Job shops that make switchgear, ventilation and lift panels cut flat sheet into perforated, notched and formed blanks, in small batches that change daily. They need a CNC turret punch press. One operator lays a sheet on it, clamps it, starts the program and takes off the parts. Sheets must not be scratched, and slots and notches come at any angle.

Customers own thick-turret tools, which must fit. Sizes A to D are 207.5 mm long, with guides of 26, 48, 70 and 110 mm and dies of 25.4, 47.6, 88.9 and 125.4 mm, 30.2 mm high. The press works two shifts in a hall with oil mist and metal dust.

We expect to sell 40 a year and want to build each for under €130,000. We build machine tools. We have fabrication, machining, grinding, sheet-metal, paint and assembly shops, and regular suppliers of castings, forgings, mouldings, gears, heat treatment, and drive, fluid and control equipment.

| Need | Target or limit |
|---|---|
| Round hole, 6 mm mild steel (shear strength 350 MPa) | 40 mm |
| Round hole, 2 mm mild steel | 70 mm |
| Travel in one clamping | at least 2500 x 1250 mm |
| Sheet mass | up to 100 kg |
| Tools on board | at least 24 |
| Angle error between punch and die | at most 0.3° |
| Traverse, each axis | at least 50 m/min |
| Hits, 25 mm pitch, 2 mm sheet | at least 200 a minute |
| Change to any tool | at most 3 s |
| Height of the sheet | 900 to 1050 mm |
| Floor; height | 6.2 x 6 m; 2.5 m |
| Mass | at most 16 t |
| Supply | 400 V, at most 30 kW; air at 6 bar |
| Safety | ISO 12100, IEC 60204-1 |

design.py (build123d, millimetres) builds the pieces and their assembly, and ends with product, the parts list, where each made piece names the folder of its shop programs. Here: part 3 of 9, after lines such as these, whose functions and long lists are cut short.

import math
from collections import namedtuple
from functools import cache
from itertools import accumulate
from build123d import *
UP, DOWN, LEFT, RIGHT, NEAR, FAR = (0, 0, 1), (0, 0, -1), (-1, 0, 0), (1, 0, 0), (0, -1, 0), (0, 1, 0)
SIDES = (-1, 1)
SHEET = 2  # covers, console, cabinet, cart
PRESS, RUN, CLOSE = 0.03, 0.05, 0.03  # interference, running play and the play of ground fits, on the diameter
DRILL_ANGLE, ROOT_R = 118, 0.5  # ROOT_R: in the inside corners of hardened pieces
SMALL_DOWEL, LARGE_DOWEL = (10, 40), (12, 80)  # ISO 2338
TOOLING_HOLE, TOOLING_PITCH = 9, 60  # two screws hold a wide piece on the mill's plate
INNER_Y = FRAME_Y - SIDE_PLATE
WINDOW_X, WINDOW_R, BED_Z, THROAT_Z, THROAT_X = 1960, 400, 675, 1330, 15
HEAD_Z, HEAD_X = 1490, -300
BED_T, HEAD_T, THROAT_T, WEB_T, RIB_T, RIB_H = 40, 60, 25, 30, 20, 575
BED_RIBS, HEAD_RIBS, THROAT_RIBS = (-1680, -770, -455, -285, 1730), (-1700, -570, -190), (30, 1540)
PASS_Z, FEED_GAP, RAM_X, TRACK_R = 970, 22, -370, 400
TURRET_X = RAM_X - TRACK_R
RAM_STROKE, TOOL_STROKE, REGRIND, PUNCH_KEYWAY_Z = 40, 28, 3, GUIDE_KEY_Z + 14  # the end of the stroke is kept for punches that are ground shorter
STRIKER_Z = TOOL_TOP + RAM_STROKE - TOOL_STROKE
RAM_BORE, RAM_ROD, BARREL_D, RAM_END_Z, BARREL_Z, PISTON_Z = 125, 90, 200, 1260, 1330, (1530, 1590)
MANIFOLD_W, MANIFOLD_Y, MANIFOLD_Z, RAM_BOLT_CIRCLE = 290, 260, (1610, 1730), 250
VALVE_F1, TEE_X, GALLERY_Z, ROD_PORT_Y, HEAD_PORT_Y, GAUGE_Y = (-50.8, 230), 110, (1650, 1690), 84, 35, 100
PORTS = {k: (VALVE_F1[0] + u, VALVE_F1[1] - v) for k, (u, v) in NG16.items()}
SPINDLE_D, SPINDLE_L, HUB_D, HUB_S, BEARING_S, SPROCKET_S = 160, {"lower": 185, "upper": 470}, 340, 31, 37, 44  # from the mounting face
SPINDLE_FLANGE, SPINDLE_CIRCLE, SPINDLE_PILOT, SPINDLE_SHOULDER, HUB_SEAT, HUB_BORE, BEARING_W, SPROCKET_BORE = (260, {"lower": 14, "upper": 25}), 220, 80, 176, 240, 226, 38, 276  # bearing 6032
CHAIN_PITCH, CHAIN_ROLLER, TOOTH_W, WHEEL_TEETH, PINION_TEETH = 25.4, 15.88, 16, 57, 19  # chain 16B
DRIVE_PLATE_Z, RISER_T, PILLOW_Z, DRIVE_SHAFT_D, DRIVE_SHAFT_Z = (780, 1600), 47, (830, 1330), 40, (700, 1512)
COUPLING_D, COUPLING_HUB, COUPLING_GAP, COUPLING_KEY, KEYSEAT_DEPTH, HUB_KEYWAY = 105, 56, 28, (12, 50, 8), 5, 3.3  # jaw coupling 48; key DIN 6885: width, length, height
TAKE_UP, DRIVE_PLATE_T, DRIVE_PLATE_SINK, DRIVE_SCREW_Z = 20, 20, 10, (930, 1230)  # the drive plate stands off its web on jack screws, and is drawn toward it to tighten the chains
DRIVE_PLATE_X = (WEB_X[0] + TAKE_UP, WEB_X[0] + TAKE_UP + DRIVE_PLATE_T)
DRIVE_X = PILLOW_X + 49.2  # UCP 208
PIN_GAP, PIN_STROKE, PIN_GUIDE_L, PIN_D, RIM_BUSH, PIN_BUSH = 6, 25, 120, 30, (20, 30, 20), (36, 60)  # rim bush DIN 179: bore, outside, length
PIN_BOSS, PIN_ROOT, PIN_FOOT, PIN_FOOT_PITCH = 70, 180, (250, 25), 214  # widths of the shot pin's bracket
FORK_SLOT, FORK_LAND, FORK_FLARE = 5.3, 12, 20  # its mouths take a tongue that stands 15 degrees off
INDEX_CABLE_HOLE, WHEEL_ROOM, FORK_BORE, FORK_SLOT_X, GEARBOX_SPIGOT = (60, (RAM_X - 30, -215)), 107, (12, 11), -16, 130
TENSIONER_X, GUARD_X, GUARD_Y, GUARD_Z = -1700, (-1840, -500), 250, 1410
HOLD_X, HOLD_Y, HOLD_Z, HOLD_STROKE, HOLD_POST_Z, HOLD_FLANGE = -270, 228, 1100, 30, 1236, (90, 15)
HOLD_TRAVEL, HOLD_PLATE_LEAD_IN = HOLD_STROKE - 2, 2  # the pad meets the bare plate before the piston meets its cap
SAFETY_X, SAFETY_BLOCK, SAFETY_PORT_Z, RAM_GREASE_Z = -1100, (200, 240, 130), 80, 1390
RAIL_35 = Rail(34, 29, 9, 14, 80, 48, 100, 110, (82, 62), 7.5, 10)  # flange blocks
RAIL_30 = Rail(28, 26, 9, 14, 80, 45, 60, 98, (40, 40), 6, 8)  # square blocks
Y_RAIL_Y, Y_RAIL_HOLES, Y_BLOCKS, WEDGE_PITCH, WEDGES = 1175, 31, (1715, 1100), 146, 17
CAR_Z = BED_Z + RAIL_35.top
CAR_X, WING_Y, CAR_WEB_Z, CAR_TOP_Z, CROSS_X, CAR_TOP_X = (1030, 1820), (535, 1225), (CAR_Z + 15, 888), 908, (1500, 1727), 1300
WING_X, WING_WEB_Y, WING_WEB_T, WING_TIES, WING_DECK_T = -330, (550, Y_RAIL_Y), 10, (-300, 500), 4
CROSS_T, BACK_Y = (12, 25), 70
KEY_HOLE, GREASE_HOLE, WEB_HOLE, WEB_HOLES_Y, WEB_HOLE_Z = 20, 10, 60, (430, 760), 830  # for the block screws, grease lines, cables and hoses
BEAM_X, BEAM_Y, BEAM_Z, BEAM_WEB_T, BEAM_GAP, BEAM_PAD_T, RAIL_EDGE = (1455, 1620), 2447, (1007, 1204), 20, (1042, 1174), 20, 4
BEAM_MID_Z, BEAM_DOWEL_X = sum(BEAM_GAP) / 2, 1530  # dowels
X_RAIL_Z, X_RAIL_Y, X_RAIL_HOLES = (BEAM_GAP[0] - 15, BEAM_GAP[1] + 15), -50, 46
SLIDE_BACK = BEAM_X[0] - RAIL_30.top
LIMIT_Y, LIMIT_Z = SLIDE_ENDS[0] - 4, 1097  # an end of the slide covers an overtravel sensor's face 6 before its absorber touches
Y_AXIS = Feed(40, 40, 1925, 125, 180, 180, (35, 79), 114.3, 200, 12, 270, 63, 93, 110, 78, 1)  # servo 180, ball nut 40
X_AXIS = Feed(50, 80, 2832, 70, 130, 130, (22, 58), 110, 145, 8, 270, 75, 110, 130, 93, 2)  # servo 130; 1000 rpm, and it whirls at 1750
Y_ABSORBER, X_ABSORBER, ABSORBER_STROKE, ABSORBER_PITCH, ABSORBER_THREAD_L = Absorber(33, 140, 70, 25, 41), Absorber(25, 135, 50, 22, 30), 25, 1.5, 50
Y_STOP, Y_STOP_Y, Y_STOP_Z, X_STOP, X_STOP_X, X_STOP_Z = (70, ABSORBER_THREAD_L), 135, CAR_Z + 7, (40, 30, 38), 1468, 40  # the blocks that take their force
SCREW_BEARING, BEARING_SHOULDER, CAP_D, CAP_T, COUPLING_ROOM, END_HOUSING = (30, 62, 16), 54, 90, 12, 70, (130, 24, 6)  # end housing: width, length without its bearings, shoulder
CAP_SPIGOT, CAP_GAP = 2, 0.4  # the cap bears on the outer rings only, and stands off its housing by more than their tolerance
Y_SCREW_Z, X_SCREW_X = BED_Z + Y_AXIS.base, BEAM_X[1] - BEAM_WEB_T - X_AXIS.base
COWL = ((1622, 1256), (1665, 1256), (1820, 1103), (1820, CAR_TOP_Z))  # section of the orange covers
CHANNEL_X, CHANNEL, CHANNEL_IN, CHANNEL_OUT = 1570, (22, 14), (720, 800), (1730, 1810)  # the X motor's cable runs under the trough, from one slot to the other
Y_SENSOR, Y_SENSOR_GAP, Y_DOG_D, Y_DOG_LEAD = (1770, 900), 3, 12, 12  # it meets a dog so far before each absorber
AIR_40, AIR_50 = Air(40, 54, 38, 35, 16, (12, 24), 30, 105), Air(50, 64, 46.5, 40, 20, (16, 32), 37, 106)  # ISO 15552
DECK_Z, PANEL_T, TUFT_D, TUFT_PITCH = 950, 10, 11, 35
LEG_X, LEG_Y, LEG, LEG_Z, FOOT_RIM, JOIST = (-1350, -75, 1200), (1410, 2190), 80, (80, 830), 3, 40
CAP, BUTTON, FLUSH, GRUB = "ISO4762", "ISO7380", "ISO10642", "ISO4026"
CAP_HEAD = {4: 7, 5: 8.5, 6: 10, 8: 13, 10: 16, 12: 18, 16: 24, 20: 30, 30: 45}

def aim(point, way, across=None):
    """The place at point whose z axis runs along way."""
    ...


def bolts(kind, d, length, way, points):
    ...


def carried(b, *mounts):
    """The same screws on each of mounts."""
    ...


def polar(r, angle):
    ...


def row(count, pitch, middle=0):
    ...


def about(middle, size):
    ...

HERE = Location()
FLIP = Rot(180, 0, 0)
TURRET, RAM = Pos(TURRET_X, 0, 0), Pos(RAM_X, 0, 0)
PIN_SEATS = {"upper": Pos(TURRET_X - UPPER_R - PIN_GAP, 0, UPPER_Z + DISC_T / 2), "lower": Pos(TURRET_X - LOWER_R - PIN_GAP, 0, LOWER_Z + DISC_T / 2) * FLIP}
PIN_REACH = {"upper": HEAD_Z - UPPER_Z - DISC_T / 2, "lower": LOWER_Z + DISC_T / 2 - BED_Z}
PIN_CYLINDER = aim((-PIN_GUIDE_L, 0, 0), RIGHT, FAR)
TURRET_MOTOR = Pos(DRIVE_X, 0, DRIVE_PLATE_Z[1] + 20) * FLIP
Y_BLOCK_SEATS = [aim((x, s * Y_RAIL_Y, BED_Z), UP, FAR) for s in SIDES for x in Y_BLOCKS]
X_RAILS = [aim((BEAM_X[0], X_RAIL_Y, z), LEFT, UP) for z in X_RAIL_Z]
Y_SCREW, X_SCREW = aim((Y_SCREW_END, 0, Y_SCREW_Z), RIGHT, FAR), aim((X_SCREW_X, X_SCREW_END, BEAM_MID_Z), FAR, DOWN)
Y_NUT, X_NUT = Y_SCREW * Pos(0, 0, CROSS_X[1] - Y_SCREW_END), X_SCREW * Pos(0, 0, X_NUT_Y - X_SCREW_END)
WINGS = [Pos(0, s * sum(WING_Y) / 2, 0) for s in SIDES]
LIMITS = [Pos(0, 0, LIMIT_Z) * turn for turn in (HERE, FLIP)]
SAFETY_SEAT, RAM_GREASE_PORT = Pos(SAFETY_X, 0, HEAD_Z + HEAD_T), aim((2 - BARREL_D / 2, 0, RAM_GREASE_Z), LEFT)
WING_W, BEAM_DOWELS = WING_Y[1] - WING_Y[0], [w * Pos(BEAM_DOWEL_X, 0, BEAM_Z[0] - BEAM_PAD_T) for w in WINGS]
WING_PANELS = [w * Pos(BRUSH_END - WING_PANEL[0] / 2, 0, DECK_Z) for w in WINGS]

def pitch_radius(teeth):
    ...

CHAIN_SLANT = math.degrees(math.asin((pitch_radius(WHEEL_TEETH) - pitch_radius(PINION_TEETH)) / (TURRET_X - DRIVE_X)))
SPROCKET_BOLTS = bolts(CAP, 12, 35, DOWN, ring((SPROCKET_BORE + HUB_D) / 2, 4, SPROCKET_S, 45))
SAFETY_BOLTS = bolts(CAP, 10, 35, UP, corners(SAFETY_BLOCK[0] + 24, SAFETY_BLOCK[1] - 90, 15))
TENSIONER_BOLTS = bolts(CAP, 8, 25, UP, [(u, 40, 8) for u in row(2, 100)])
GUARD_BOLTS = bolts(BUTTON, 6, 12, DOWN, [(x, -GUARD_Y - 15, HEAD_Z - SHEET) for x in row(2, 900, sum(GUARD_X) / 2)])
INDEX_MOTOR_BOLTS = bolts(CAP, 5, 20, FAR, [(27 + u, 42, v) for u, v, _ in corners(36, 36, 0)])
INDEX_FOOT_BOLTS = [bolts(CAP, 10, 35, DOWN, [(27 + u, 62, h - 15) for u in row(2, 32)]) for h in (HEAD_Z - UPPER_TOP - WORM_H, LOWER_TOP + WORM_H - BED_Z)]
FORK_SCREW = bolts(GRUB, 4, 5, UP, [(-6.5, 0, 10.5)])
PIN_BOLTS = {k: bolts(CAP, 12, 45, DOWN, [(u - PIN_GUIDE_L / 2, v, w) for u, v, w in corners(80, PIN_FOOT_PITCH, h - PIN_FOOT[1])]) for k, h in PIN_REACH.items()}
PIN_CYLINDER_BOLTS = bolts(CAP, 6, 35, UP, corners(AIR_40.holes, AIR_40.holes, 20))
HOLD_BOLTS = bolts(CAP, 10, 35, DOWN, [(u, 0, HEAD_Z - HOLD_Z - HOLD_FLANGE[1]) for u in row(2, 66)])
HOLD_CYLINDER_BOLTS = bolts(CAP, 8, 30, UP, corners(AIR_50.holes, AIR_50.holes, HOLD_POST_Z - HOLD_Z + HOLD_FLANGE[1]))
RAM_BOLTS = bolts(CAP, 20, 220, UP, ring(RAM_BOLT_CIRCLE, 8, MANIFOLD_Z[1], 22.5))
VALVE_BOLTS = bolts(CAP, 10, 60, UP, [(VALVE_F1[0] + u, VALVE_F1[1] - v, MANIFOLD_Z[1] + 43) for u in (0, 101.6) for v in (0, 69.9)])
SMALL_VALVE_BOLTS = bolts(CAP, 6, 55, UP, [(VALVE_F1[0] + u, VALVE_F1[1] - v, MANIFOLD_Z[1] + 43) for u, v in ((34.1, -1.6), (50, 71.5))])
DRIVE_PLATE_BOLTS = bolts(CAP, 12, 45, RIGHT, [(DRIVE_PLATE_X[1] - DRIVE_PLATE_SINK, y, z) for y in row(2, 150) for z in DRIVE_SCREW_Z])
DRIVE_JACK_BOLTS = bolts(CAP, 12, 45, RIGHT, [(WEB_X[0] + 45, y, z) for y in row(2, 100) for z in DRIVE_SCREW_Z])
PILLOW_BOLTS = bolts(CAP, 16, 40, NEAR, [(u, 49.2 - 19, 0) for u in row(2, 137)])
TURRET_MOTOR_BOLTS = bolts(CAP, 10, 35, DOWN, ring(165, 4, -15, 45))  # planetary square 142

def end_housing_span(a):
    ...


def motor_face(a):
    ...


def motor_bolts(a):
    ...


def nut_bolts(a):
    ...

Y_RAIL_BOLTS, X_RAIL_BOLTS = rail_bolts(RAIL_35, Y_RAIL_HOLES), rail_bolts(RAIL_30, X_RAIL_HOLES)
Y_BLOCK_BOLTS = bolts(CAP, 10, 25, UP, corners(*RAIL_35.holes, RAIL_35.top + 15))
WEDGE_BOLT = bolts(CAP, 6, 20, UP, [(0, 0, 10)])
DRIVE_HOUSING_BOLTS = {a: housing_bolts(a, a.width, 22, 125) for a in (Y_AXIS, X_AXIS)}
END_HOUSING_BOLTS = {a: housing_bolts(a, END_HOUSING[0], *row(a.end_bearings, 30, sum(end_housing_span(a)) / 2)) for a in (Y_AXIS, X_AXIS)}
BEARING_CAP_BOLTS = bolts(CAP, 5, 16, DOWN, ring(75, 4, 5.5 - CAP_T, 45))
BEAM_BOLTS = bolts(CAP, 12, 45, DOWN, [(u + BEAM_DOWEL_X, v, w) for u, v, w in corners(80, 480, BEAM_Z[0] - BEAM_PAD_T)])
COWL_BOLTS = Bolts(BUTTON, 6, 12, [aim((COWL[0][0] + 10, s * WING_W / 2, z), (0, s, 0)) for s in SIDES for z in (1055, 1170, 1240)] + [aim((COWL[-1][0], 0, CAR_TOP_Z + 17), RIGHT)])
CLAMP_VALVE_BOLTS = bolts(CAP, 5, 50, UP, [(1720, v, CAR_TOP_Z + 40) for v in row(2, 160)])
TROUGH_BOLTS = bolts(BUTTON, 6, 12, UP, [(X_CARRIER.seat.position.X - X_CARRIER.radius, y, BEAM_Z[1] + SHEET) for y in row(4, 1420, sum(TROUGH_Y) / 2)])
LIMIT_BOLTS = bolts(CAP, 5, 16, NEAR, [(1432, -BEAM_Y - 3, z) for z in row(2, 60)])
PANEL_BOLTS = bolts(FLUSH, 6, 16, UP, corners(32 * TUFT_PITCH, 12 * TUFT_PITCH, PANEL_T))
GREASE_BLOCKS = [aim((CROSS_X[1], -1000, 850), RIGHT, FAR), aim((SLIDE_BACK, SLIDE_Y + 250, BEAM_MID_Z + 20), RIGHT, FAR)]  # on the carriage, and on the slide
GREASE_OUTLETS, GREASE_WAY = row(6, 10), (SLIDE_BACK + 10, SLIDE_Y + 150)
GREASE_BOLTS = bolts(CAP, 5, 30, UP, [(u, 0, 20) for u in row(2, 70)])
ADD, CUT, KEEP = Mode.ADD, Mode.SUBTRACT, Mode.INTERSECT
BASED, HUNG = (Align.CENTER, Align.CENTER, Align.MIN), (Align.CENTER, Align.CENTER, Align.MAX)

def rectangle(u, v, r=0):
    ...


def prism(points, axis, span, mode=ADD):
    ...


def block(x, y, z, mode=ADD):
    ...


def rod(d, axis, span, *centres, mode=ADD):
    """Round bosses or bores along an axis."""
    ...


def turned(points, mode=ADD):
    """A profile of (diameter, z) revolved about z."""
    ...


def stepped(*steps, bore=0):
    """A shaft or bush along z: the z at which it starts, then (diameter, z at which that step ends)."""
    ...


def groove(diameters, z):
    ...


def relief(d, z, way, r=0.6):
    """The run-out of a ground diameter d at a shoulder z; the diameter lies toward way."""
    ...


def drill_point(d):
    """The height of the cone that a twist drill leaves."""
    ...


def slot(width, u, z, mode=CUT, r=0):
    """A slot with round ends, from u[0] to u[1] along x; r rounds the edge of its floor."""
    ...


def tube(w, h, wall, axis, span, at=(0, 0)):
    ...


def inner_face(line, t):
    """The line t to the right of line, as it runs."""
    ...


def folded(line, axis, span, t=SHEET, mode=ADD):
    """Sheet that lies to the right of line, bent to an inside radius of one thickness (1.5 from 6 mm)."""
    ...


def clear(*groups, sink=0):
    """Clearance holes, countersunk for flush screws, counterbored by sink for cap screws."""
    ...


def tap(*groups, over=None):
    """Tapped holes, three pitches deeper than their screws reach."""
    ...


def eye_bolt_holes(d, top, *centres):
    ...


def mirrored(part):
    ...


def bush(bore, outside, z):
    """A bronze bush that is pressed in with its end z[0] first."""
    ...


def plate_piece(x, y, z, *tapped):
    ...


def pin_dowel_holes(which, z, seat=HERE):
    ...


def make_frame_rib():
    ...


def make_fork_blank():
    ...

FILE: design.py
def make_index_fork():
    mouth = FORK_SLOT / 2 + (14 - FORK_LAND / 2) * math.tan(math.radians(FORK_FLARE))
    flank = [(14, mouth), (FORK_LAND / 2, FORK_SLOT / 2, 5), (-FORK_LAND / 2, FORK_SLOT / 2, 5), (-14, mouth)]
    with BuildPart() as p:
        add(make_fork_blank())
        rod(FORK_SCREW.d, "Z", (0, 11), tuple(FORK_SCREW.places[0].position)[:2], mode=CUT)
        with BuildPart(mode=CUT) as waste:
            prism(flank + [(-y, -z, *r) for y, z, *r in flank], "X", (-29, FORK_SLOT_X))
            fillet(waste.edges().group_by(Axis.X)[-1], ROOT_R)
    return p.part


def make_index_motor():
    with BuildPart() as p:
        prism(rectangle((0, 54), (-27, 27), 4), "Y", (-30, 30))
        prism(rectangle((-3, 57), (-30, 30), 8), "Z", (27, 175))
        rod(12 + RUN, "X", (0, 20), mode=CUT)
        tap(INDEX_MOTOR_BOLTS, carried(INDEX_MOTOR_BOLTS, FLIP))
    return p.part


def make_index_motor_shaft():
    with BuildPart() as p:
        rod(12 - 0.02, "X", (-11, 20))
        block((-11, -1), (-6, 6), (5.5, 6), CUT)  # the flat for the fork's screw
    return p.part


def index_bracket(k, s):
    height = INDEX_FOOT_BOLTS[k].places[0].position.Z + 15
    with BuildPart() as p:
        prism([(s * 30, -27), (s * 42, -27), (s * 42, height - 15, 10), (s * 76, height - 15), (s * 76, height), (s * 30, height)], "X", (0, 54))
        clear(carried(INDEX_MOTOR_BOLTS, FLIP if s < 0 else HERE), carried(INDEX_FOOT_BOLTS[k], Pos(0, -124 * (s < 0), 0)))
    return p.part


def make_upper_index_bracket():
    return index_bracket(0, 1)


def make_lower_index_bracket():
    return index_bracket(1, -1)


def toothed(teeth, z):
    """Teeth for chain 16B: a seat for each roller, flanks that open at 28 degrees."""
    r, seat = pitch_radius(teeth), CHAIN_ROLLER / 2 + 0.02
    with BuildSketch(Plane.XY.offset(z[0])) as s:
        Circle(r + 7)
        with PolarLocations(r, teeth):
            Circle(seat, mode=CUT)
            Polygon(polar(seat, 115), polar(seat, -115), (12, -15.5), (12, 15.5), align=None, mode=CUT)
    extrude(s.sketch, z[1] - z[0])


def make_turret_sprocket():
    z = (SPROCKET_S, SPROCKET_S + TOOTH_W)
    with BuildPart() as p:
        toothed(WHEEL_TEETH, z)
        rod(SPROCKET_BORE, "Z", z, mode=CUT)
        clear(SPROCKET_BOLTS)
    return p.part


def make_drive_sprocket():
    with BuildPart() as p:
        toothed(PINION_TEETH, about(0, TOOTH_W))
        turned([(0, 0), (110, 0), (110, TOOTH_W / 2), (100, TOOTH_W / 2, 2), (100, 24), (0, 24)])
        turned([(0, -TOOTH_W / 2), (67, -TOOTH_W / 2), (65, 1 - TOOTH_W / 2), (65, 23), (67, 24), (0, 24)], CUT)  # locking hub 40
    return p.part


def make_chain():
    """150 links of 16B; each row of side plates is one band."""
    big, small, span = pitch_radius(WHEEL_TEETH), pitch_radius(PINION_TEETH), TURRET_X - DRIVE_X
    wrap = 90 + CHAIN_SLANT
    seats = [[(x + u, v) for u, v in (polar(r, 360 * k / n) for k in range(n) if (abs((360 * k / n + 180) % 360 - 180) < wrap) == (x == 0))] for x, r, n in ((0, big, WHEEL_TEETH), (-span, small, PINION_TEETH))]
    a, b = Vector(*polar(big, wrap)), Vector(*polar(small, wrap)) - Vector(span, 0)
    runs = [(q.X, s * q.Y) for s in SIDES for q in (a + (b - a) * k / 55 for k in range(4, 53))]
    with BuildPart() as p:
        for z in (TOOTH_W / 2 + 0.5, -TOOTH_W / 2 - 3.5):
            for grow, mode in ((10, ADD), (-10, CUT)):
                rod(2 * (big + grow), "Z", (z, z + 3), mode=mode)
                rod(2 * (small + grow), "Z", (z, z + 3), (-span, 0), mode=mode)
                (u0, v0), (u1, v1) = polar(big + grow, wrap), polar(small + grow, wrap)
                prism([(u0, v0), (u1 - span, v1), (u1 - span, -v1), (u0, -v0)], "Z", (z, z + 3), mode)
        rod(CHAIN_ROLLER, "Z", about(0, TOOTH_W + 1), *seats[0], *seats[1], *runs)
    return p.part


def make_chain_tensioner():
    """Its shoe runs on the rollers, between the rows of side plates. A locked screw sets it, so that it does not give when the drive reverses."""
    with BuildPart() as p:
        prism(rectangle(about(0, 124), (15, 65), 4), "Z", (0, 8))
        block(about(0, 70), (15, 65), (8, SPROCKET_S + TOOTH_W + 8))
        prism([(-55, 20), (-35, CHAIN_ROLLER / 2, 60), (35, CHAIN_ROLLER / 2, 60), (55, 20), (35, 30), (-35, 30)], "Z", (SPROCKET_S + 0.5, SPROCKET_S + TOOTH_W - 0.5))
        rod(10, "Y", (65, 85), (0, SPROCKET_S))
        prism([(u, SPROCKET_S + v) for u, v in (polar(9.2, 60 * k) for k in range(6))], "Y", (65, 73))
        clear(TENSIONER_BOLTS)
    return p.part


def make_near_chain_guard():  # a tray under the upper chain keeps hands from it and its oil off the tools
    z, pin = (GUARD_Z, GUARD_Z + SHEET), PIN_SEATS["upper"].position.X
    with BuildPart() as p:
        folded([(-0.5, GUARD_Z), (-GUARD_Y, GUARD_Z), (-GUARD_Y, HEAD_Z - SHEET), (1 - INNER_Y, HEAD_Z - SHEET)], "X", GUARD_X)
        rod(HUB_D + 16, "Z", z, (TURRET_X, 0), mode=CUT)
        prism(rectangle((pin - PIN_GUIDE_L - 4, pin + 4), about(0, PIN_ROOT - 4), 4), "Z", z, CUT)
        clear(GUARD_BOLTS)
    return p.part


def make_far_chain_guard():
    return mirrored(make_near_chain_guard())


def coupling_key_seat(z):
    return aim((DRIVE_SHAFT_D / 2 - KEYSEAT_DEPTH, 0, z), RIGHT, UP)


COUPLING_KEY_SEAT = coupling_key_seat(DRIVE_SHAFT_Z[1] - COUPLING_HUB / 2)


@cache
def make_coupling_key():
    width, length, height = COUPLING_KEY
    with BuildPart(mode=Mode.PRIVATE) as p:
        slot(width, about(0, length), (0, height), ADD, ROOT_R)
    return p.part


def make_drive_shaft():
    with BuildPart() as p:
        low, top = DRIVE_SHAFT_Z
        turned([(0, low), (DRIVE_SHAFT_D, low, -2), (DRIVE_SHAFT_D, top, -2), (0, top)])
        with Locations(COUPLING_KEY_SEAT):
            slot(COUPLING_KEY[0], about(0, COUPLING_KEY[1]), (0, COUPLING_KEY[2]))
    return p.part


def make_drive_plate():
    with BuildPart() as p:
        block(DRIVE_PLATE_X, about(0, 200), DRIVE_PLATE_Z)
        clear(DRIVE_PLATE_BOLTS, sink=DRIVE_PLATE_SINK)
        tap(DRIVE_JACK_BOLTS)
    return p.part


def make_drive_riser():  # UCP 208 frame
    return plate_piece(about(0, 190), (49.2, 49.2 + RISER_T), about(0, 60), PILLOW_BOLTS)


def make_drive_shelf():  # planetary square 142 mount
    z = (DRIVE_PLATE_Z[1], DRIVE_PLATE_Z[1] + 20)
    with BuildPart() as p:
        block((DRIVE_PLATE_X[0], DRIVE_X + 85), about(0, 200), z)
        rod(GEARBOX_SPIGOT, "Z", z, (DRIVE_X, 0), mode=CUT)
        tap(carried(TURRET_MOTOR_BOLTS, TURRET_MOTOR))
    return p.part


def make_pillow_block():
    with BuildPart() as p:
        block(about(0, 184), (49.2 - 19, 49.2), about(0, 54))
        rod(98, "Z", about(0, 36))
        block(about(0, 90), (0, 40), about(0, 36))
        rod(53, "Z", about(0, 60), mode=CUT)
        clear(PILLOW_BOLTS)
    return p.part


def make_turret_motor():
    with BuildPart() as p:
        prism(rectangle(about(0, 142), about(0, 142), 12), "Z", (-15, 0))
        stepped(-170, (138, -15))
        stepped(0, (GEARBOX_SPIGOT - RUN, 12))
        prism(rectangle(about(0, 130), about(0, 130), 16), "Z", (-400, -170))
        rod(40 + RUN, "Z", (-30, 12), mode=CUT)
        clear(TURRET_MOTOR_BOLTS, sink=155)
    return p.part


def make_coupling(bores, lengths, outside=65):
    with BuildPart() as p:
        turned([(bores[0], 0), (outside, 0), (outside, lengths[0]), (outside - 8, lengths[0]), (outside - 8, lengths[1]), (outside, lengths[1]), (outside, lengths[2]),
                (bores[1], lengths[2]), (bores[1], lengths[1]), (12, lengths[1]), (12, lengths[0]), (bores[0], lengths[0])])
    return p.part


def make_turret_motor_shaft():
    end = 80
    with BuildPart() as p:
        stepped(-30, (DRIVE_SHAFT_D, end))
        with Locations(coupling_key_seat(end - COUPLING_HUB / 2)):
            add(make_coupling_key())
    return p.part


def make_turret_coupling():
    lengths = tuple(accumulate((COUPLING_HUB, COUPLING_GAP, COUPLING_HUB)))
    with BuildPart() as p:
        add(make_coupling((DRIVE_SHAFT_D, DRIVE_SHAFT_D), lengths, COUPLING_D))
        for z in ((0, lengths[0]), lengths[1:]):
            block((0, DRIVE_SHAFT_D / 2 + HUB_KEYWAY), about(0, COUPLING_KEY[0]), z, CUT)
    return p.part


# Air cylinders, ISO 15552: rod along +z from the front face, drawn out by "out"
def make_air_cylinder(c, stroke, screws):
    with BuildPart() as p:
        prism(rectangle(about(0, c.square), about(0, c.square), 6), "Z", (-c.body - stroke, 0))
        if c.spigot:
            rod(c.spigot, "Z", (0, 4))
        rod(c.bore - 4, "Z", (-35 - stroke, -20), mode=CUT)
        rod(c.rod + RUN, "Z", (-20, 4), mode=CUT)
        tap(screws) if c.spigot else clear(screws)
    return p.part


def make_air_rod(c, stroke, out):
    with BuildPart() as p:
        stepped(out - 35 - stroke, (c.bore - 4.1, out - 20 - stroke), (c.rod, c.nose + out), (c.thread[0], c.nose + out + c.thread[1]))
    return p.part

def pin_bracket(which):  # it widens toward its foot against the side thrust of nibbling
    h, (foot, t), boss = PIN_REACH[which], PIN_FOOT, PIN_BOSS / 2
    flank = [(boss, -boss), (boss, boss), (PIN_ROOT / 2, h - t, 5), (foot / 2, h - t), (foot / 2, h)]
    with BuildPart() as p:
        prism(flank + [(-y, *rest) for y, *rest in flank[::-1]], "X", (-PIN_GUIDE_L, 0))
        pin_dowel_holes(which, (h - t, h))
        rod(TOOLING_HOLE, "X", (-PIN_GUIDE_L, 0), *[(0, v) for v in row(2, TOOLING_PITCH, PIN_BOSS)], mode=CUT)
        rod(PIN_BUSH[0], "X", (-PIN_BUSH[1], 0), mode=CUT)
        rod(PIN_D + 2, "X", (-PIN_GUIDE_L, 0), mode=CUT)
        rod(AIR_40.spigot + 0.2, "X", (-PIN_GUIDE_L, 5 - PIN_GUIDE_L), mode=CUT)
        clear(PIN_BOLTS[which])
        clear(carried(PIN_CYLINDER_BOLTS, PIN_CYLINDER), sink=PIN_GUIDE_L)
    return p.part


def make_upper_pin_bracket():
    return pin_bracket("upper")


def make_lower_pin_bracket():
    return pin_bracket("lower")


def make_pin_bush():
    return bush(PIN_D, PIN_BUSH[0], (PIN_GUIDE_L - PIN_BUSH[1], PIN_GUIDE_L))


def make_shot_pin():  # its tapered nose draws the disc into line, and the land behind it locks it
    tail, rim, body, land = AIR_40.nose + PIN_STROKE, PIN_GUIDE_L + PIN_GAP, PIN_D - CLOSE, RIM_BUSH[0] - 0.02
    with BuildPart() as p:
        turned([(0, tail + 30 + drill_point(12)), (12, tail + 30), (12, tail), (body, tail, -1), (body, rim - 3, -1), (land, rim - 3), (land, rim + 10), (land - 3, rim + 18), (0, rim + 18)])
        relief(land, rim - 3, 1)
    return p.part


def make_hold_down_bracket():  # a post on the cylinder's rear cap
    (d, t), low, top = HOLD_FLANGE, HOLD_POST_Z - HOLD_Z, HEAD_Z - HOLD_Z
    with BuildPart() as p:
        turned([(0, low), (d, low, -1), (d, low + t, -1), (44, low + t, 2), (44, top - t, 2), (d, top - t, -1), (d, top, -1), (0, top)])
        clear(HOLD_BOLTS, HOLD_CYLINDER_BOLTS)
    return p.part


def make_hold_down_pad():
    end = HOLD_Z - PASS_Z - HOLD_TRAVEL
    with BuildPart() as p:
        turned([(16, AIR_50.nose), (30, AIR_50.nose, -1), (30, end - 12), (38, end - 8), (38, end, -1), (0, end), (0, AIR_50.nose + 38), (16, AIR_50.nose + 38)])
    return p.part


# Ram: bore 125, 307 kN at 250 bar, under a servo valve
ROD_SEAL_Z, PISTON_SEAL_Z, WEAR_RING_Z, ROD_BUSH_Z, WIPER_Z = (1465, 1475), (1545, 1555), (1565, 1580), (BARREL_Z, 1450), (BARREL_Z + 4, BARREL_Z + 10)
ROD_SEAL_D, PISTON_SEAL_D, WEAR_RING_D, ROD_BUSH_D, WIPER_D, MAGNET, STRIKER_THREAD = 102, 113, 122, 105, 98, (13, 33, 13), (30, 2)
ORing = namedtuple("ORing", "bore cord depth")
COVER_RING, GALLERY_RING, PORT_RING = ORing(135, 3, 2.3), ORing(16, 2.5, 1.9), ORing(22, 2.5, 1.9)
SEAL_SQUEEZE = 1.8  # on the diameter
PLUGS = [aim((PORTS[k][0], MANIFOLD_Y, GALLERY_Z[0]), FAR) for k in "AB"] + [aim((s * MANIFOLD_W / 2, PORTS["P"][1], GALLERY_Z[1]), (s, 0, 0)) for s in SIDES]
TEES = [Pos(s * TEE_X, PORTS["P"][1], MANIFOLD_Z[1]) for s in SIDES]
RELIEF = aim((-TEE_X - 18, PORTS["T"][1], GALLERY_Z[0]), LEFT)  # cavity 10: its nose opens to the piston's head, its side to the tank
GAUGE, ROD_PORT = Pos(PORTS["A"][0], GAUGE_Y, MANIFOLD_Z[1]), (PORTS["B"][0], ROD_PORT_Y)
G14, G12, G34, M18, CAVITY_10 = (13.16, -12, 0, 1.337), (20.96, -14, 0, 1.814), (26.44, -16, 0, 1.814), (18, -16, 0, 1.5), (22.23, -10, 0, 1.814)  # diameter, from, to, pitch
MANIFOLD_PORTS = ((PLUGS, G12), (TEES, G34), ([GAUGE], G14), ([Pos(0, 0, MANIFOLD_Z[1])], M18), ([RELIEF], CAVITY_10))


GREASE_PORT, GREASE_BORE, GREASE_GROOVE = (6, 10, 14), 4, (2, 8)  # port: thread, depth, spot face; groove: depth, width
GALLERY_D, PORT_D, ROD_GALLERY_D, STRIKER_SOCKET, SENSOR_BORE_L, RELIEF_CAVITY = 19, 17.5, 14, (38, 64), 130, ((20.4, 26), (15.9, 36))  # socket: tapped, drilled
STRIKER_STEM, STRIKER_PILOT, STRIKER_PIN, STRIKER_PIN_Z, RAM_FLATS = (34, 60), 26, LARGE_DOWEL[0], RAM_END_Z + 46, (LARGE_DOWEL[1], 56)  # the stem is drawn tight between two spanners, then pinned
CYLINDER_GROOVES = (((RAM_BORE - 1, RAM_BORE + 45), (PISTON_Z[0] - RAM_STROKE, PISTON_Z[0] - RAM_STROKE + 10)),  # the oil reaches the piston's underside all round
                    ((RAM_ROD, ROD_SEAL_D), ROD_SEAL_Z), ((COVER_RING.bore - 2, COVER_RING.bore + 2 * COVER_RING.cord), (MANIFOLD_Z[0] - COVER_RING.depth, MANIFOLD_Z[0])))


def ram_cylinder_profile():
    floor, top, flange, barrel, neck = PISTON_Z[0] - RAM_STROKE, MANIFOLD_Z[0], HEAD_Z + HEAD_T, BARREL_D - RUN, RAM_ROD + 0.5
    return [(ROD_BUSH_D, BARREL_Z, -1), (barrel, BARREL_Z, -3), (barrel, flange), (MANIFOLD_W, flange, -1), (MANIFOLD_W, top, -1), (RAM_BORE + 3, top), (RAM_BORE, top - 5), (RAM_BORE, floor),
            (neck, floor, -1), (neck, ROD_BUSH_Z[1]), (ROD_BUSH_D, ROD_BUSH_Z[1])]


def make_ram_cylinder():
    floor, top = PISTON_Z[0] - RAM_STROKE, MANIFOLD_Z[0]
    with BuildPart() as p:
        turned(ram_cylinder_profile())
        for diameters, z in CYLINDER_GROOVES:
            groove(diameters, z)
        rod(ROD_GALLERY_D, "Z", (floor + 2, top), ROD_PORT, mode=CUT)
        rod(GALLERY_RING.bore + 2 * GALLERY_RING.cord, "Z", (top - GALLERY_RING.depth, top), ROD_PORT, mode=CUT)
        eye_bolt_holes(12, top, *[(u, 0) for u in row(2, RAM_BOLT_CIRCLE)])
        with Locations(RAM_GREASE_PORT):
            Cylinder(GREASE_PORT[2] / 2, 5, align=BASED, mode=CUT)
            Cylinder(GREASE_PORT[0] / 2, GREASE_PORT[1], align=HUNG, mode=CUT)  # M6
            Cylinder(GREASE_BORE / 2, BARREL_D / 2, align=HUNG, mode=CUT)
        clear(RAM_BOLTS)
    return p.part


def make_ram_bush():  # grease runs round its outside, through a hole and round the ram
    depth, z = GREASE_GROOVE[0], about(RAM_GREASE_Z, GREASE_GROOVE[1])
    with BuildPart() as p:
        add(bush(RAM_ROD, ROD_BUSH_D, ROD_BUSH_Z[::-1]))
        groove((RAM_ROD - 1, WIPER_D), WIPER_Z)
        for d in (RAM_ROD, ROD_BUSH_D):
            groove(about(d, 4 * depth), z)
        rod(GREASE_BORE, "X", (-ROD_BUSH_D, 0), (0, RAM_GREASE_Z), mode=CUT)
    return p.part


def make_ram():
    (low, top), rod_d, piston = PISTON_Z, RAM_ROD - 0.1, RAM_BORE - 0.6
    with BuildPart() as p:
        turned([(0, RAM_END_Z), (rod_d - 3, RAM_END_Z), (rod_d, RAM_END_Z + 6), (rod_d, low), (piston, low, -1), (piston, top, -1), (0, top)])
        relief(rod_d, low, -1, 1)
        groove((PISTON_SEAL_D, RAM_BORE), PISTON_SEAL_Z)
        groove((WEAR_RING_D, RAM_BORE), WEAR_RING_Z)
        for d, depth in zip((STRIKER_THREAD[0], STRIKER_THREAD[0] - STRIKER_THREAD[1]), STRIKER_SOCKET):
            rod(d, "Z", (RAM_END_Z, RAM_END_Z + depth), mode=CUT)
        for s in SIDES:
            block(about(0, RAM_ROD), (s * RAM_FLATS[0] / 2, s * RAM_ROD), (RAM_END_Z, RAM_END_Z + RAM_FLATS[1]), CUT)
        rod(STRIKER_PIN, "Y", about(0, RAM_ROD), (0, STRIKER_PIN_Z), mode=CUT)
        rod(MAGNET[0], "Z", (top - SENSOR_BORE_L, top), mode=CUT)  # the position sensor's rod
        rod(MAGNET[1], "Z", (top - MAGNET[2], top), mode=CUT)
    return p.part


def make_striker():
    (d, pitch), (threaded_to, top) = STRIKER_THREAD, (RAM_END_Z + z for z in STRIKER_STEM)
    with BuildPart() as p:
        turned([(0, STRIKER_Z), (56, STRIKER_Z, -2), (56, RAM_END_Z - 22), (80, RAM_END_Z - 14), (80, RAM_END_Z, -1), (d, RAM_END_Z), (d, threaded_to, -1.5),
                (STRIKER_PILOT, threaded_to), (STRIKER_PILOT, top, -1), (0, top)])
        rod(STRIKER_PIN, "Y", about(0, d), (0, STRIKER_PIN_Z), mode=CUT)
        turned(rectangle((d - 1.5 * pitch, d + 3), (RAM_END_Z, RAM_END_Z + 2 * pitch), pitch / 2), CUT)  # run-out
        for s in SIDES:
            block(about(0, 80), (s * 35, s * 45), (RAM_END_Z - 22, RAM_END_Z), CUT)  # spanner flats
    return p.part


def make_manifold():  # NG16 subplate; G3/4 ports on top
    (low, top), half = MANIFOLD_Z, MANIFOLD_W / 2
    with BuildPart() as p:
        block((-half, half), (-half, MANIFOLD_Y), MANIFOLD_Z)
        rod(RAM_BORE - RUN, "Z", (PISTON_Z[1], low))
        rod(100, "Z", (PISTON_Z[1], PISTON_Z[1] + 3), mode=CUT)
        for k, y, d, floor in (("A", HEAD_PORT_Y, PORT_D, PISTON_Z[1]), ("B", ROD_PORT_Y, ROD_GALLERY_D, low)):
            rod(PORT_D, "Z", (GALLERY_Z[0], top), PORTS[k], mode=CUT)
            rod(GALLERY_D, "Y", (y - 14, MANIFOLD_Y), (PORTS[k][0], GALLERY_Z[0]), mode=CUT)
            rod(d, "Z", (floor, GALLERY_Z[0]), (PORTS[k][0], y), mode=CUT)
        rod(15, "Z", (GALLERY_Z[0], top), (-TEE_X, PORTS["T"][1]), mode=CUT)  # from the relief valve
        for k, s in zip("TP", SIDES):
            rod(PORT_D, "Z", (GALLERY_Z[1], top), PORTS[k], (s * TEE_X, PORTS[k][1]), mode=CUT)
            with Locations(aim((PORTS[k][0] - 5 * s, PORTS[k][1], GALLERY_Z[1]), (s, 0, 0))):
                Cylinder(GALLERY_D / 2, MANIFOLD_W, align=BASED, mode=CUT)
                Cone(0, GALLERY_D / 2, drill_point(GALLERY_D), align=HUNG, mode=CUT)
        for places, port in MANIFOLD_PORTS:
            with Locations(*places):
                Cylinder(port[0] / 2, 5 - port[1], align=HUNG, mode=CUT)
        with Locations(RELIEF):
            Cylinder(18, half, align=BASED, mode=CUT)
            for d, depth in (*RELIEF_CAVITY, (12, PORTS["A"][0] - RELIEF.position.X)):
                Cylinder(d / 2, depth, align=HUNG, mode=CUT)
        rod(6, "Z", (GALLERY_Z[0], top), (PORTS["A"][0], GAUGE_Y), mode=CUT)
        rod(12, "Z", (PISTON_Z[1], top), mode=CUT)
        eye_bolt_holes(12, top, *[(u, GAUGE_Y / 2) for u in row(2, 140)])
        clear(RAM_BOLTS)
        tap(VALVE_BOLTS, SMALL_VALVE_BOLTS)
    return p.part


def make_relief_valve():
    with BuildPart() as p:
        stepped(-34, (15.85, -26), (14, CAVITY_10[1]), (CAVITY_10[0], 0), (22, 36), (10, 48))
        prism([polar(14.6, 60 * k) for k in range(6)], "Z", (0, 12))
        rod(10, "Z", (-34, -28), mode=CUT)
    return p.part


def make_servo_valve():
    top, y = MANIFOLD_Z[1], VALVE_F1[1] - 35
    with BuildPart() as p:
        block(about(0, 150), about(y, 92), (top, top + 43))
        block(about(0, 80), about(y, 58), (top + 43, top + 90))
        block(about(0, 76), about(y, 48), (top + 90, top + 140))
        rod(PORT_D, "Z", (top, top + 20), *PORTS.values(), mode=CUT)
        rod(PORT_RING.bore + 2 * PORT_RING.cord, "Z", (top, top + PORT_RING.depth), *PORTS.values(), mode=CUT)
        clear(VALVE_BOLTS, SMALL_VALVE_BOLTS)
    return p.part


def make_stepped(*steps, bore=0):
    """A bought round unit, by its outside."""
    with BuildPart() as p:
        stepped(*steps, bore=bore)
    return p.part


def make_oil_tee():
    with BuildPart() as p:
        stepped(-16, (26.44, 0), (40, 150), bore=PORT_D)
        rod(34, "Y", (-50, -10), (0, 110))
        rod(PORT_D - 0.5, "Y", (-50, 0), (0, 110), mode=CUT)
        rod(26.44, "Z", (132, 150), mode=CUT)
    return p.part


def make_accumulator(d, high):
    with BuildPart() as p:
        turned([(0, -16), (26.44, -16), (26.44, 0), (44, 0), (44, 20), (d, 20, 0.27 * d), (d, high, 0.36 * d), (24, high), (24, high + 25), (0, high + 25)])
    return p.part


Vessel = namedtuple("Vessel", "d high seat band_z stand_off")
VESSELS = Vessel(110, 230, RAM * TEES[0] * Pos(0, 0, 150), 150, 25), Vessel(168, 385, SAFETY_SEAT * Pos(0, 0, SAFETY_BLOCK[2]), 305, 45)
BAND, BAND_FOOT, STRAP_BAR = (3, 30), (6, 40, 100), (40, 60, 500)
BANDS = [v.seat * Pos(0, 0, v.band_z) for v in VESSELS]
BAND_BOLTS = [bolts(CAP, 8, 25, RIGHT, [(BAND_FOOT[0] - v.d / 2 - v.stand_off, 0, z) for z in row(2, 70)]) for v in VESSELS]


def make_band_clamp(k):
    (t, high), (foot_t, foot_w, foot_h), r = BAND, BAND_FOOT, VESSELS[k].d / 2
    foot = -r - VESSELS[k].stand_off
    with BuildPart() as p:
        rod(2 * (r + t), "Z", about(0, high))
        block((foot, 0), about(0, foot_w), about(0, high))
        block((foot, foot + foot_t), about(0, foot_w), about(0, foot_h))
        block((0, r + 20), about(0, 24), about(0, high))
        block((0, r + 20), about(0, 6), about(0, high), CUT)
        rod(8, "Y", (-20, 12), (r + 11, 0))  # the screw that draws the band shut
        rod(CAP_HEAD[8], "Y", (12, 20), (r + 11, 0))
        rod(2 * r, "Z", about(0, high), mode=CUT)
        clear(BAND_BOLTS[k])
    return p.part


def make_strap_rib():  # the head's rib behind the small accumulator
    with BuildPart() as p:
        with Locations((HEAD_RIBS[1], 0, HEAD_Z + HEAD_T)):
            add(make_frame_rib())
        tap(carried(BAND_BOLTS[0], BANDS[0]), over=RIB_T)
    return p.part


def make_strap_bar():  # stands on the head plate behind the large accumulator
    face, foot = SAFETY_X - VESSELS[1].d / 2 - VESSELS[1].stand_off, HEAD_Z + HEAD_T
    return plate_piece((face - STRAP_BAR[0], face), about(0, STRAP_BAR[1]), (foot, foot + STRAP_BAR[2]), carried(BAND_BOLTS[1], BANDS[1]))


def make_safety_block():
    """Its two seat valves lie in series in the pressure line. Without current they shut it, and let the ram's side and the accumulator down to the tank."""
    length, width, high = SAFETY_BLOCK
    with BuildPart() as p:
        Box(length + 50, width, 15, align=BASED)
        Box(length, width, high, align=BASED)
        rod(45, "Y", (-width / 2 - 80, 0), *[(u, SAFETY_PORT_Z) for u in row(3, 60)])  # solenoids, each with a position switch
        rod(63, "Y", (0, width / 2 + 35), (0, SAFETY_PORT_Z))  # gauge
        rod(G34[0], "Z", (high - 18, high), mode=CUT)
        clear(SAFETY_BOLTS)
    return p.part


# Linear guides and ball screws: rails run along y, screws along z toward their motors
def rail_section(r, grow=0):
    half, waist = r.w / 2 + grow, 0.325 * r.w + grow
    side = [(half, 0), (half, 0.3 * r.h), (waist, 0.45 * r.h), (waist, 0.62 * r.h), (half, 0.77 * r.h), (half, r.h + grow)]
    return side + [(-u, v) for u, v in side[::-1]]


def make_rail(r, screws):
    with BuildPart() as p:
        prism(rail_section(r), "Y", about(0, len(screws.places) * r.pitch))
        clear(screws, sink=12)
    return p.part


def make_rail_block(r, screws):
    with BuildPart() as p:
        block(about(0, r.block_w), about(0, r.block_l - 24), (r.top - 16, r.top))
        block(about(0, 2 * r.w), about(0, r.block_l), (r.clear, r.top - 1))
        prism(rail_section(r, RUN), "Y", about(0, r.block_l), CUT)
        tap(screws)
    return p.part


def make_rail_wedge():
    with BuildPart() as p:
        prism([(-22.5, -9), (22.5, -9), (22.5, 9, 4.5), (-22.5, 9, 4.5)], "Z", (0, 17))
        clear(WEDGE_BOLT, sink=10)
    return p.part


COUPLING_FLOOR, COUPLING_WINDOW = 52, (55, 145)  # the coupling is tightened through the window


def end_bearing(a):
    """Where the far bearings lie along their screw."""
    top = -a.length - END_HOUSING[2]
    return top - a.end_bearings * SCREW_BEARING[2], top


def make_ball_screw(a):
    (bore, _, width), (low, top) = SCREW_BEARING, end_bearing(a)
    return make_stepped(low - 10, (bore, low), (bore + 0.01, top), (38, top + 3), (a.d, -3), (38, 0), (bore + 0.01, 2 * width), (bore, 46), (25, 90))


def make_ball_nut(a):
    with BuildPart() as p:
        stepped(-a.nut_l, (a.nut, 0), (a.flange, 14), bore=a.d + RUN)
        block(about(0, a.flange), about(0, a.nut + 8), (-a.nut_l, 14), KEEP)
        clear(nut_bolts(a))
    return p.part


def drive_housing(a):  # a matched pair of bearings 7206 clamped between a cap and a shoulder, room for the coupling, the motor's register
    face, (_, seat, width), mouth = motor_face(a), SCREW_BEARING, CAP_GAP - CAP_SPIGOT
    with BuildPart() as p:
        block(about(0, a.width), (-a.base, a.width / 2), (-CAP_T, face))
        turned([(0, -CAP_T), (CAP_D + 0.2, -CAP_T), (CAP_D + 0.2, mouth), (seat, mouth), (seat, 2 * width), (BEARING_SHOULDER, 2 * width), (BEARING_SHOULDER, COUPLING_FLOOR), (COUPLING_ROOM, COUPLING_FLOOR),
                (COUPLING_ROOM, face - 7), (a.spigot + RUN, face - 7), (a.spigot + RUN, face), (0, face)], CUT)
        prism(rectangle(about(0, 50), COUPLING_WINDOW, 11), "Y", (0, a.width), CUT)
        clear(DRIVE_HOUSING_BOLTS[a], sink=a.base + a.width)
        tap(BEARING_CAP_BOLTS, motor_bolts(a))
    return p.part


def end_housing(a):  # a bearing 6206, or two 7206 back to back, against a shoulder; they steady the screw's far end
    half, z = END_HOUSING[0] / 2, end_housing_span(a)
    with BuildPart() as p:
        prism([(-half, -a.base), (half, -a.base), (half, half, -3), (-half, half, -3)], "Z", z)
        rod(BEARING_SHOULDER, "Z", z, mode=CUT)
        rod(SCREW_BEARING[1], "Z", (z[0], end_bearing(a)[1]), mode=CUT)
        clear(END_HOUSING_BOLTS[a], sink=a.base + half)
    return p.part


def make_y_drive_housing():
    return drive_housing(Y_AXIS)


def make_x_drive_housing():
    return drive_housing(X_AXIS)


def make_y_end_housing():
    return end_housing(Y_AXIS)


def make_x_end_housing():
    return end_housing(X_AXIS)


def make_bearing_cap():
    spigot = SCREW_BEARING[1] - 2 * RUN
    with BuildPart() as p:
        turned([(BEARING_SHOULDER, -CAP_T, -0.5), (CAP_D, -CAP_T, -0.5), (CAP_D, -CAP_SPIGOT, -1), (spigot, -CAP_SPIGOT), (spigot, 0, -0.3), (BEARING_SHOULDER, 0, -0.5)])
        clear(BEARING_CAP_BOLTS, sink=CAP_T)
    return p.part


def make_servo(a):
    face, square = motor_face(a), about(0, a.motor)
    with BuildPart() as p:
        prism(rectangle(square, square, 10), "Z", (face, face + 14))
        prism([(s * u, t * v) for s, t, (u, v) in ((1, 1, (0.5, 0.2)), (1, 1, (0.2, 0.5)), (-1, 1, (0.2, 0.5)), (-1, 1, (0.5, 0.2)), (-1, -1, (0.5, 0.2)), (-1, -1, (0.2, 0.5)), (1, -1, (0.2, 0.5)), (1, -1, (0.5, 0.2)))
               for u, v in [(u * a.motor, v * a.motor)]], "Z", (face + 14, face + a.motor_l - 40))
        rod(0.6 * a.motor, "Z", (face + a.motor_l - 40, face + a.motor_l))
        rod(a.spigot, "Z", (face - 3.2, face))
        rod(a.shaft[0] + RUN, "Z", (face - 4, face + 30), mode=CUT)
        clear(motor_bolts(a))
    return p.part


def make_absorber(a):
    """With its lock nut, on the face that it is screwed into."""
    button = a.proud - 12
    with BuildPart() as p:
        stepped(a.proud - a.length, (a.d, button - ABSORBER_STROKE), (10, button), (a.button, a.proud))
        prism([polar(a.flats / math.sqrt(3), 60 * k) for k in range(6)], "Z", (0, 8))
    return p.part


def make_y_stop_block():
    (width, length), foot = Y_STOP, BED_Z - Y_STOP_Z
    with BuildPart() as p:
        block((foot, width / 2), about(0, width), (-length, 0))
        rod(Y_ABSORBER.d, "Z", (-length, 0), mode=CUT)  # M33 x 1.5
    return p.part


def make_x_stop_block():
    return plate_piece(*(about(0, size) for size in X_STOP))


# Carriage: one weldment through the window, a wing on each rail
def grease_hole(seat):
    """Where a guide block's grease line goes through the base."""
    return seat.position.X + 85, seat.position.Y - math.copysign(30, seat.position.Y)


def key_holes(block_x, z):
    """Over the inner screws of a guide block, in a plate that serves either wing."""
    inner = Y_RAIL_Y - RAIL_35.holes[0] / 2 - sum(WING_Y) / 2
    rod(KEY_HOLE, "Z", z, *[(x, s * inner) for x in row(2, RAIL_35.holes[1], block_x) for s in SIDES], mode=CUT)


def make_carriage_base():
    (x0, x1), (y0, y1) = CAR_X, WING_Y
    half = [(x1, y1), (x0, y1), (x0, y0), (CROSS_X[0], y0, 40)]
    with BuildPart() as p:
        prism(half + [(q[0], -q[1], *q[2:]) for q in half[::-1]], "Z", (CAR_Z, CAR_WEB_Z[0]))
        clear(carried(Y_BLOCK_BOLTS, *Y_BLOCK_SEATS))
        rod(GREASE_HOLE, "Z", (CAR_Z, CAR_WEB_Z[0]), *[grease_hole(q) for q in Y_BLOCK_SEATS], mode=CUT)
        rod(12, "Z", (CAR_Z, CAR_WEB_Z[0]), Y_SENSOR, mode=CUT)  # M12 x 1
    return p.part


def wing_web(end):
    (low, top), deck = CAR_WEB_Z, DECK_Z - WING_DECK_T
    with BuildPart() as p:
        prism([(WING_X, deck), (WING_X, deck - 60), (CAR_X[0], low), (end, low), (end, top), (CAR_TOP_X, top), (CAR_TOP_X, deck)], "Y", about(0, WING_WEB_T))
    return p.part


def make_outer_wing_web():
    return wing_web(CROSS_X[1] - CROSS_T[1])


def make_inner_wing_web():
    return wing_web(CROSS_X[0])


def cross_web(x, half, bore):
    block(x, (-half, half), CAR_WEB_Z)
    rod(bore, "X", x, (0, Y_SCREW_Z), mode=CUT)
    rod(WEB_HOLE, "X", x, *[(s * y, WEB_HOLE_Z) for s in SIDES for y in WEB_HOLES_Y], mode=CUT)


def make_front_cross_web():
    with BuildPart() as p:
        cross_web((CROSS_X[0], CROSS_X[0] + CROSS_T[0]), WING_WEB_Y[1] - WING_WEB_T / 2, 70)
    return p.part


def make_rear_cross_web():  # nut housing 40
    with BuildPart() as p:
        cross_web((CROSS_X[1] - CROSS_T[1], CROSS_X[1]), WING_Y[1], Y_AXIS.nut + RUN)
        tap(carried(nut_bolts(Y_AXIS), Y_NUT), carried(GREASE_BOLTS, GREASE_BLOCKS[0]))
    return p.part


def make_carriage_gusset():
    return plate_piece((CROSS_X[1], CAR_X[1]), about(0, 20), CAR_WEB_Z)


def make_carriage_back():
    return plate_piece((CAR_X[1] - 2 * WING_WEB_T, CAR_X[1] - WING_WEB_T), (BACK_Y, WING_WEB_Y[0]), CAR_WEB_Z)


def make_wing_top():
    with BuildPart() as p:
        block((CAR_TOP_X, CAR_X[1]), about(0, WING_W), (CAR_WEB_Z[1], CAR_TOP_Z))
        rod(40, "Z", (CAR_WEB_Z[1], CAR_TOP_Z), *[(1770, v) for v in row(2, 360)], mode=CUT)
        key_holes(Y_BLOCKS[0], (CAR_WEB_Z[1], CAR_TOP_Z))
        tap(CLAMP_VALVE_BOLTS)
    return p.part


def make_wing_tie():
    with BuildPart() as p:
        tube(JOIST, JOIST, 3, "Y", about(0, WING_WEB_Y[1] - WING_WEB_Y[0] - WING_WEB_T), (0, DECK_Z - WING_DECK_T - JOIST / 2))
    return p.part


def make_wing_deck():
    z = (DECK_Z - WING_DECK_T, DECK_Z)
    with BuildPart() as p:
        block((WING_X, CAR_TOP_X), about(0, WING_W), z)
        key_holes(Y_BLOCKS[1], z)
        tap(carried(PANEL_BOLTS, WINGS[0].inverse() * WING_PANELS[0]))
    return p.part


def make_beam_upright():
    with BuildPart() as p:
        prism([(CAR_TOP_X, CAR_TOP_Z), (BEAM_X[1], CAR_TOP_Z), (BEAM_X[1], BEAM_Z[0] - BEAM_PAD_T), (BEAM_X[0], BEAM_Z[0] - BEAM_PAD_T), (BEAM_X[0], DECK_Z + 8, 10), (CAR_TOP_X, DECK_Z + 8)], "Y", about(0, 25))
    return p.part


def make_beam_pad():
    z = (BEAM_Z[0] - BEAM_PAD_T, BEAM_Z[0])
    with BuildPart() as p:
        block(BEAM_X, about(0, WING_W), z)
        rod(SMALL_DOWEL[0], "Z", z, (BEAM_DOWEL_X, 0), mode=CUT)
        clear(BEAM_BOLTS)
    return p.part


def make_cowl():
    with BuildPart() as p:
        folded(COWL, "Y", about(0, WING_W))
        clear(COWL_BOLTS._replace(places=COWL_BOLTS.places[-1:]))
    return p.part


def make_cowl_side():
    inside = inner_face(COWL, SHEET)[0]
    with BuildPart() as p:
        prism([inside[0], (*inside[1], SHEET), (*inside[2], SHEET), inside[3], (COWL[0][0], CAR_TOP_Z)], "Y", (-WING_W / 2, SHEET - WING_W / 2))
        clear(COWL_BOLTS._replace(places=COWL_BOLTS.places[:3]))
    return p.part


def make_cowl_post():
    with BuildPart() as p:
        block((COWL[0][0], COWL[0][0] + 20), about(0, 10), (CAR_TOP_Z, COWL[0][1] - 6))
        rod(6, "Y", about(0, 10), *[(q.position.X, q.position.Z) for q in COWL_BOLTS.places[:3]], mode=CUT)
    return p.part


def make_cowl_lug():
    return plate_piece((COWL[-1][0] - SHEET - 10, COWL[-1][0] - SHEET), about(0, 30), (CAR_TOP_Z, CAR_TOP_Z + 30), COWL_BOLTS)


def make_valve_terminal():
    with BuildPart() as p:
        block(about(1720, 70), about(0, 180), (CAR_TOP_Z, CAR_TOP_Z + 40))
        for v in row(4, 30):
            block(about(1720, 90), about(v, 26), (CAR_TOP_Z + 40, CAR_TOP_Z + 85))
        clear(CLAMP_VALVE_BOLTS)
    return p.part


def make_grease_block():
    with BuildPart() as p:
        Box(86, 26, 20, align=BASED)
        rod(8, "Y", (-26, 0), *[(u, 10) for u in GREASE_OUTLETS])
        clear(GREASE_BOLTS)
    return p.part


# Beam: a welded channel, open toward the clamps, with the X screw inside
BEAM_INSIDE = (BEAM_X[0], BEAM_X[1] - BEAM_WEB_T)


def make_beam_web():
    return plate_piece((BEAM_INSIDE[1], BEAM_X[1]), (-BEAM_Y, BEAM_Y), BEAM_Z, carried(DRIVE_HOUSING_BOLTS[X_AXIS], X_SCREW), carried(END_HOUSING_BOLTS[X_AXIS], X_SCREW))


def make_lower_beam_flange():  # its rail lies on a milled edge, and the upper rail is set to it
    y = (-BEAM_Y, BEAM_Y)
    with BuildPart() as p:
        block(BEAM_INSIDE, y, (BEAM_Z[0], BEAM_GAP[0]))
        block((BEAM_X[0] - RAIL_EDGE, BEAM_X[0]), y, (BEAM_Z[0], X_RAIL_Z[0] - RAIL_30.w / 2))
        with Locations(*BEAM_DOWELS):
            Cylinder(SMALL_DOWEL[0] / 2, SMALL_DOWEL[1] + 20, align=BASED, mode=CUT)
        tap(carried(X_RAIL_BOLTS, X_RAILS[0]), carried(BEAM_BOLTS, *WINGS))
    return p.part


def channel_outline(y):
    return rectangle(about(CHANNEL_X, CHANNEL[0]), y, 10)


def make_upper_beam_flange():
    z = (BEAM_GAP[1], BEAM_Z[1])
    with BuildPart() as p:
        block(BEAM_INSIDE, (-BEAM_Y, BEAM_Y), z)
        prism(channel_outline((CHANNEL_IN[0], CHANNEL_OUT[1])), "Z", (z[1] - CHANNEL[1], z[1]), CUT)
        prism(channel_outline(CHANNEL_OUT), "Z", z, CUT)
        tap(carried(X_RAIL_BOLTS, X_RAILS[1]), TROUGH_BOLTS)
    return p.part


def make_beam_end():
    with BuildPart() as p:
        prism(rectangle((SLIDE_BACK + 2, BEAM_X[1]), BEAM_Z, 3), "Y", (-BEAM_Y - 3, -BEAM_Y))
        clear(carried(LIMIT_BOLTS, LIMITS[0]))
    return p.part


def make_limit_switch():  # its face looks at the slide's back
    with BuildPart() as p:
        block((1417, 1447), (-BEAM_Y, LIMIT_Y + 14), about(0, 84))
        rod(20, "X", (1416, 1417), (LIMIT_Y, 0))
        tap(LIMIT_BOLTS, over=1)
    return p.part
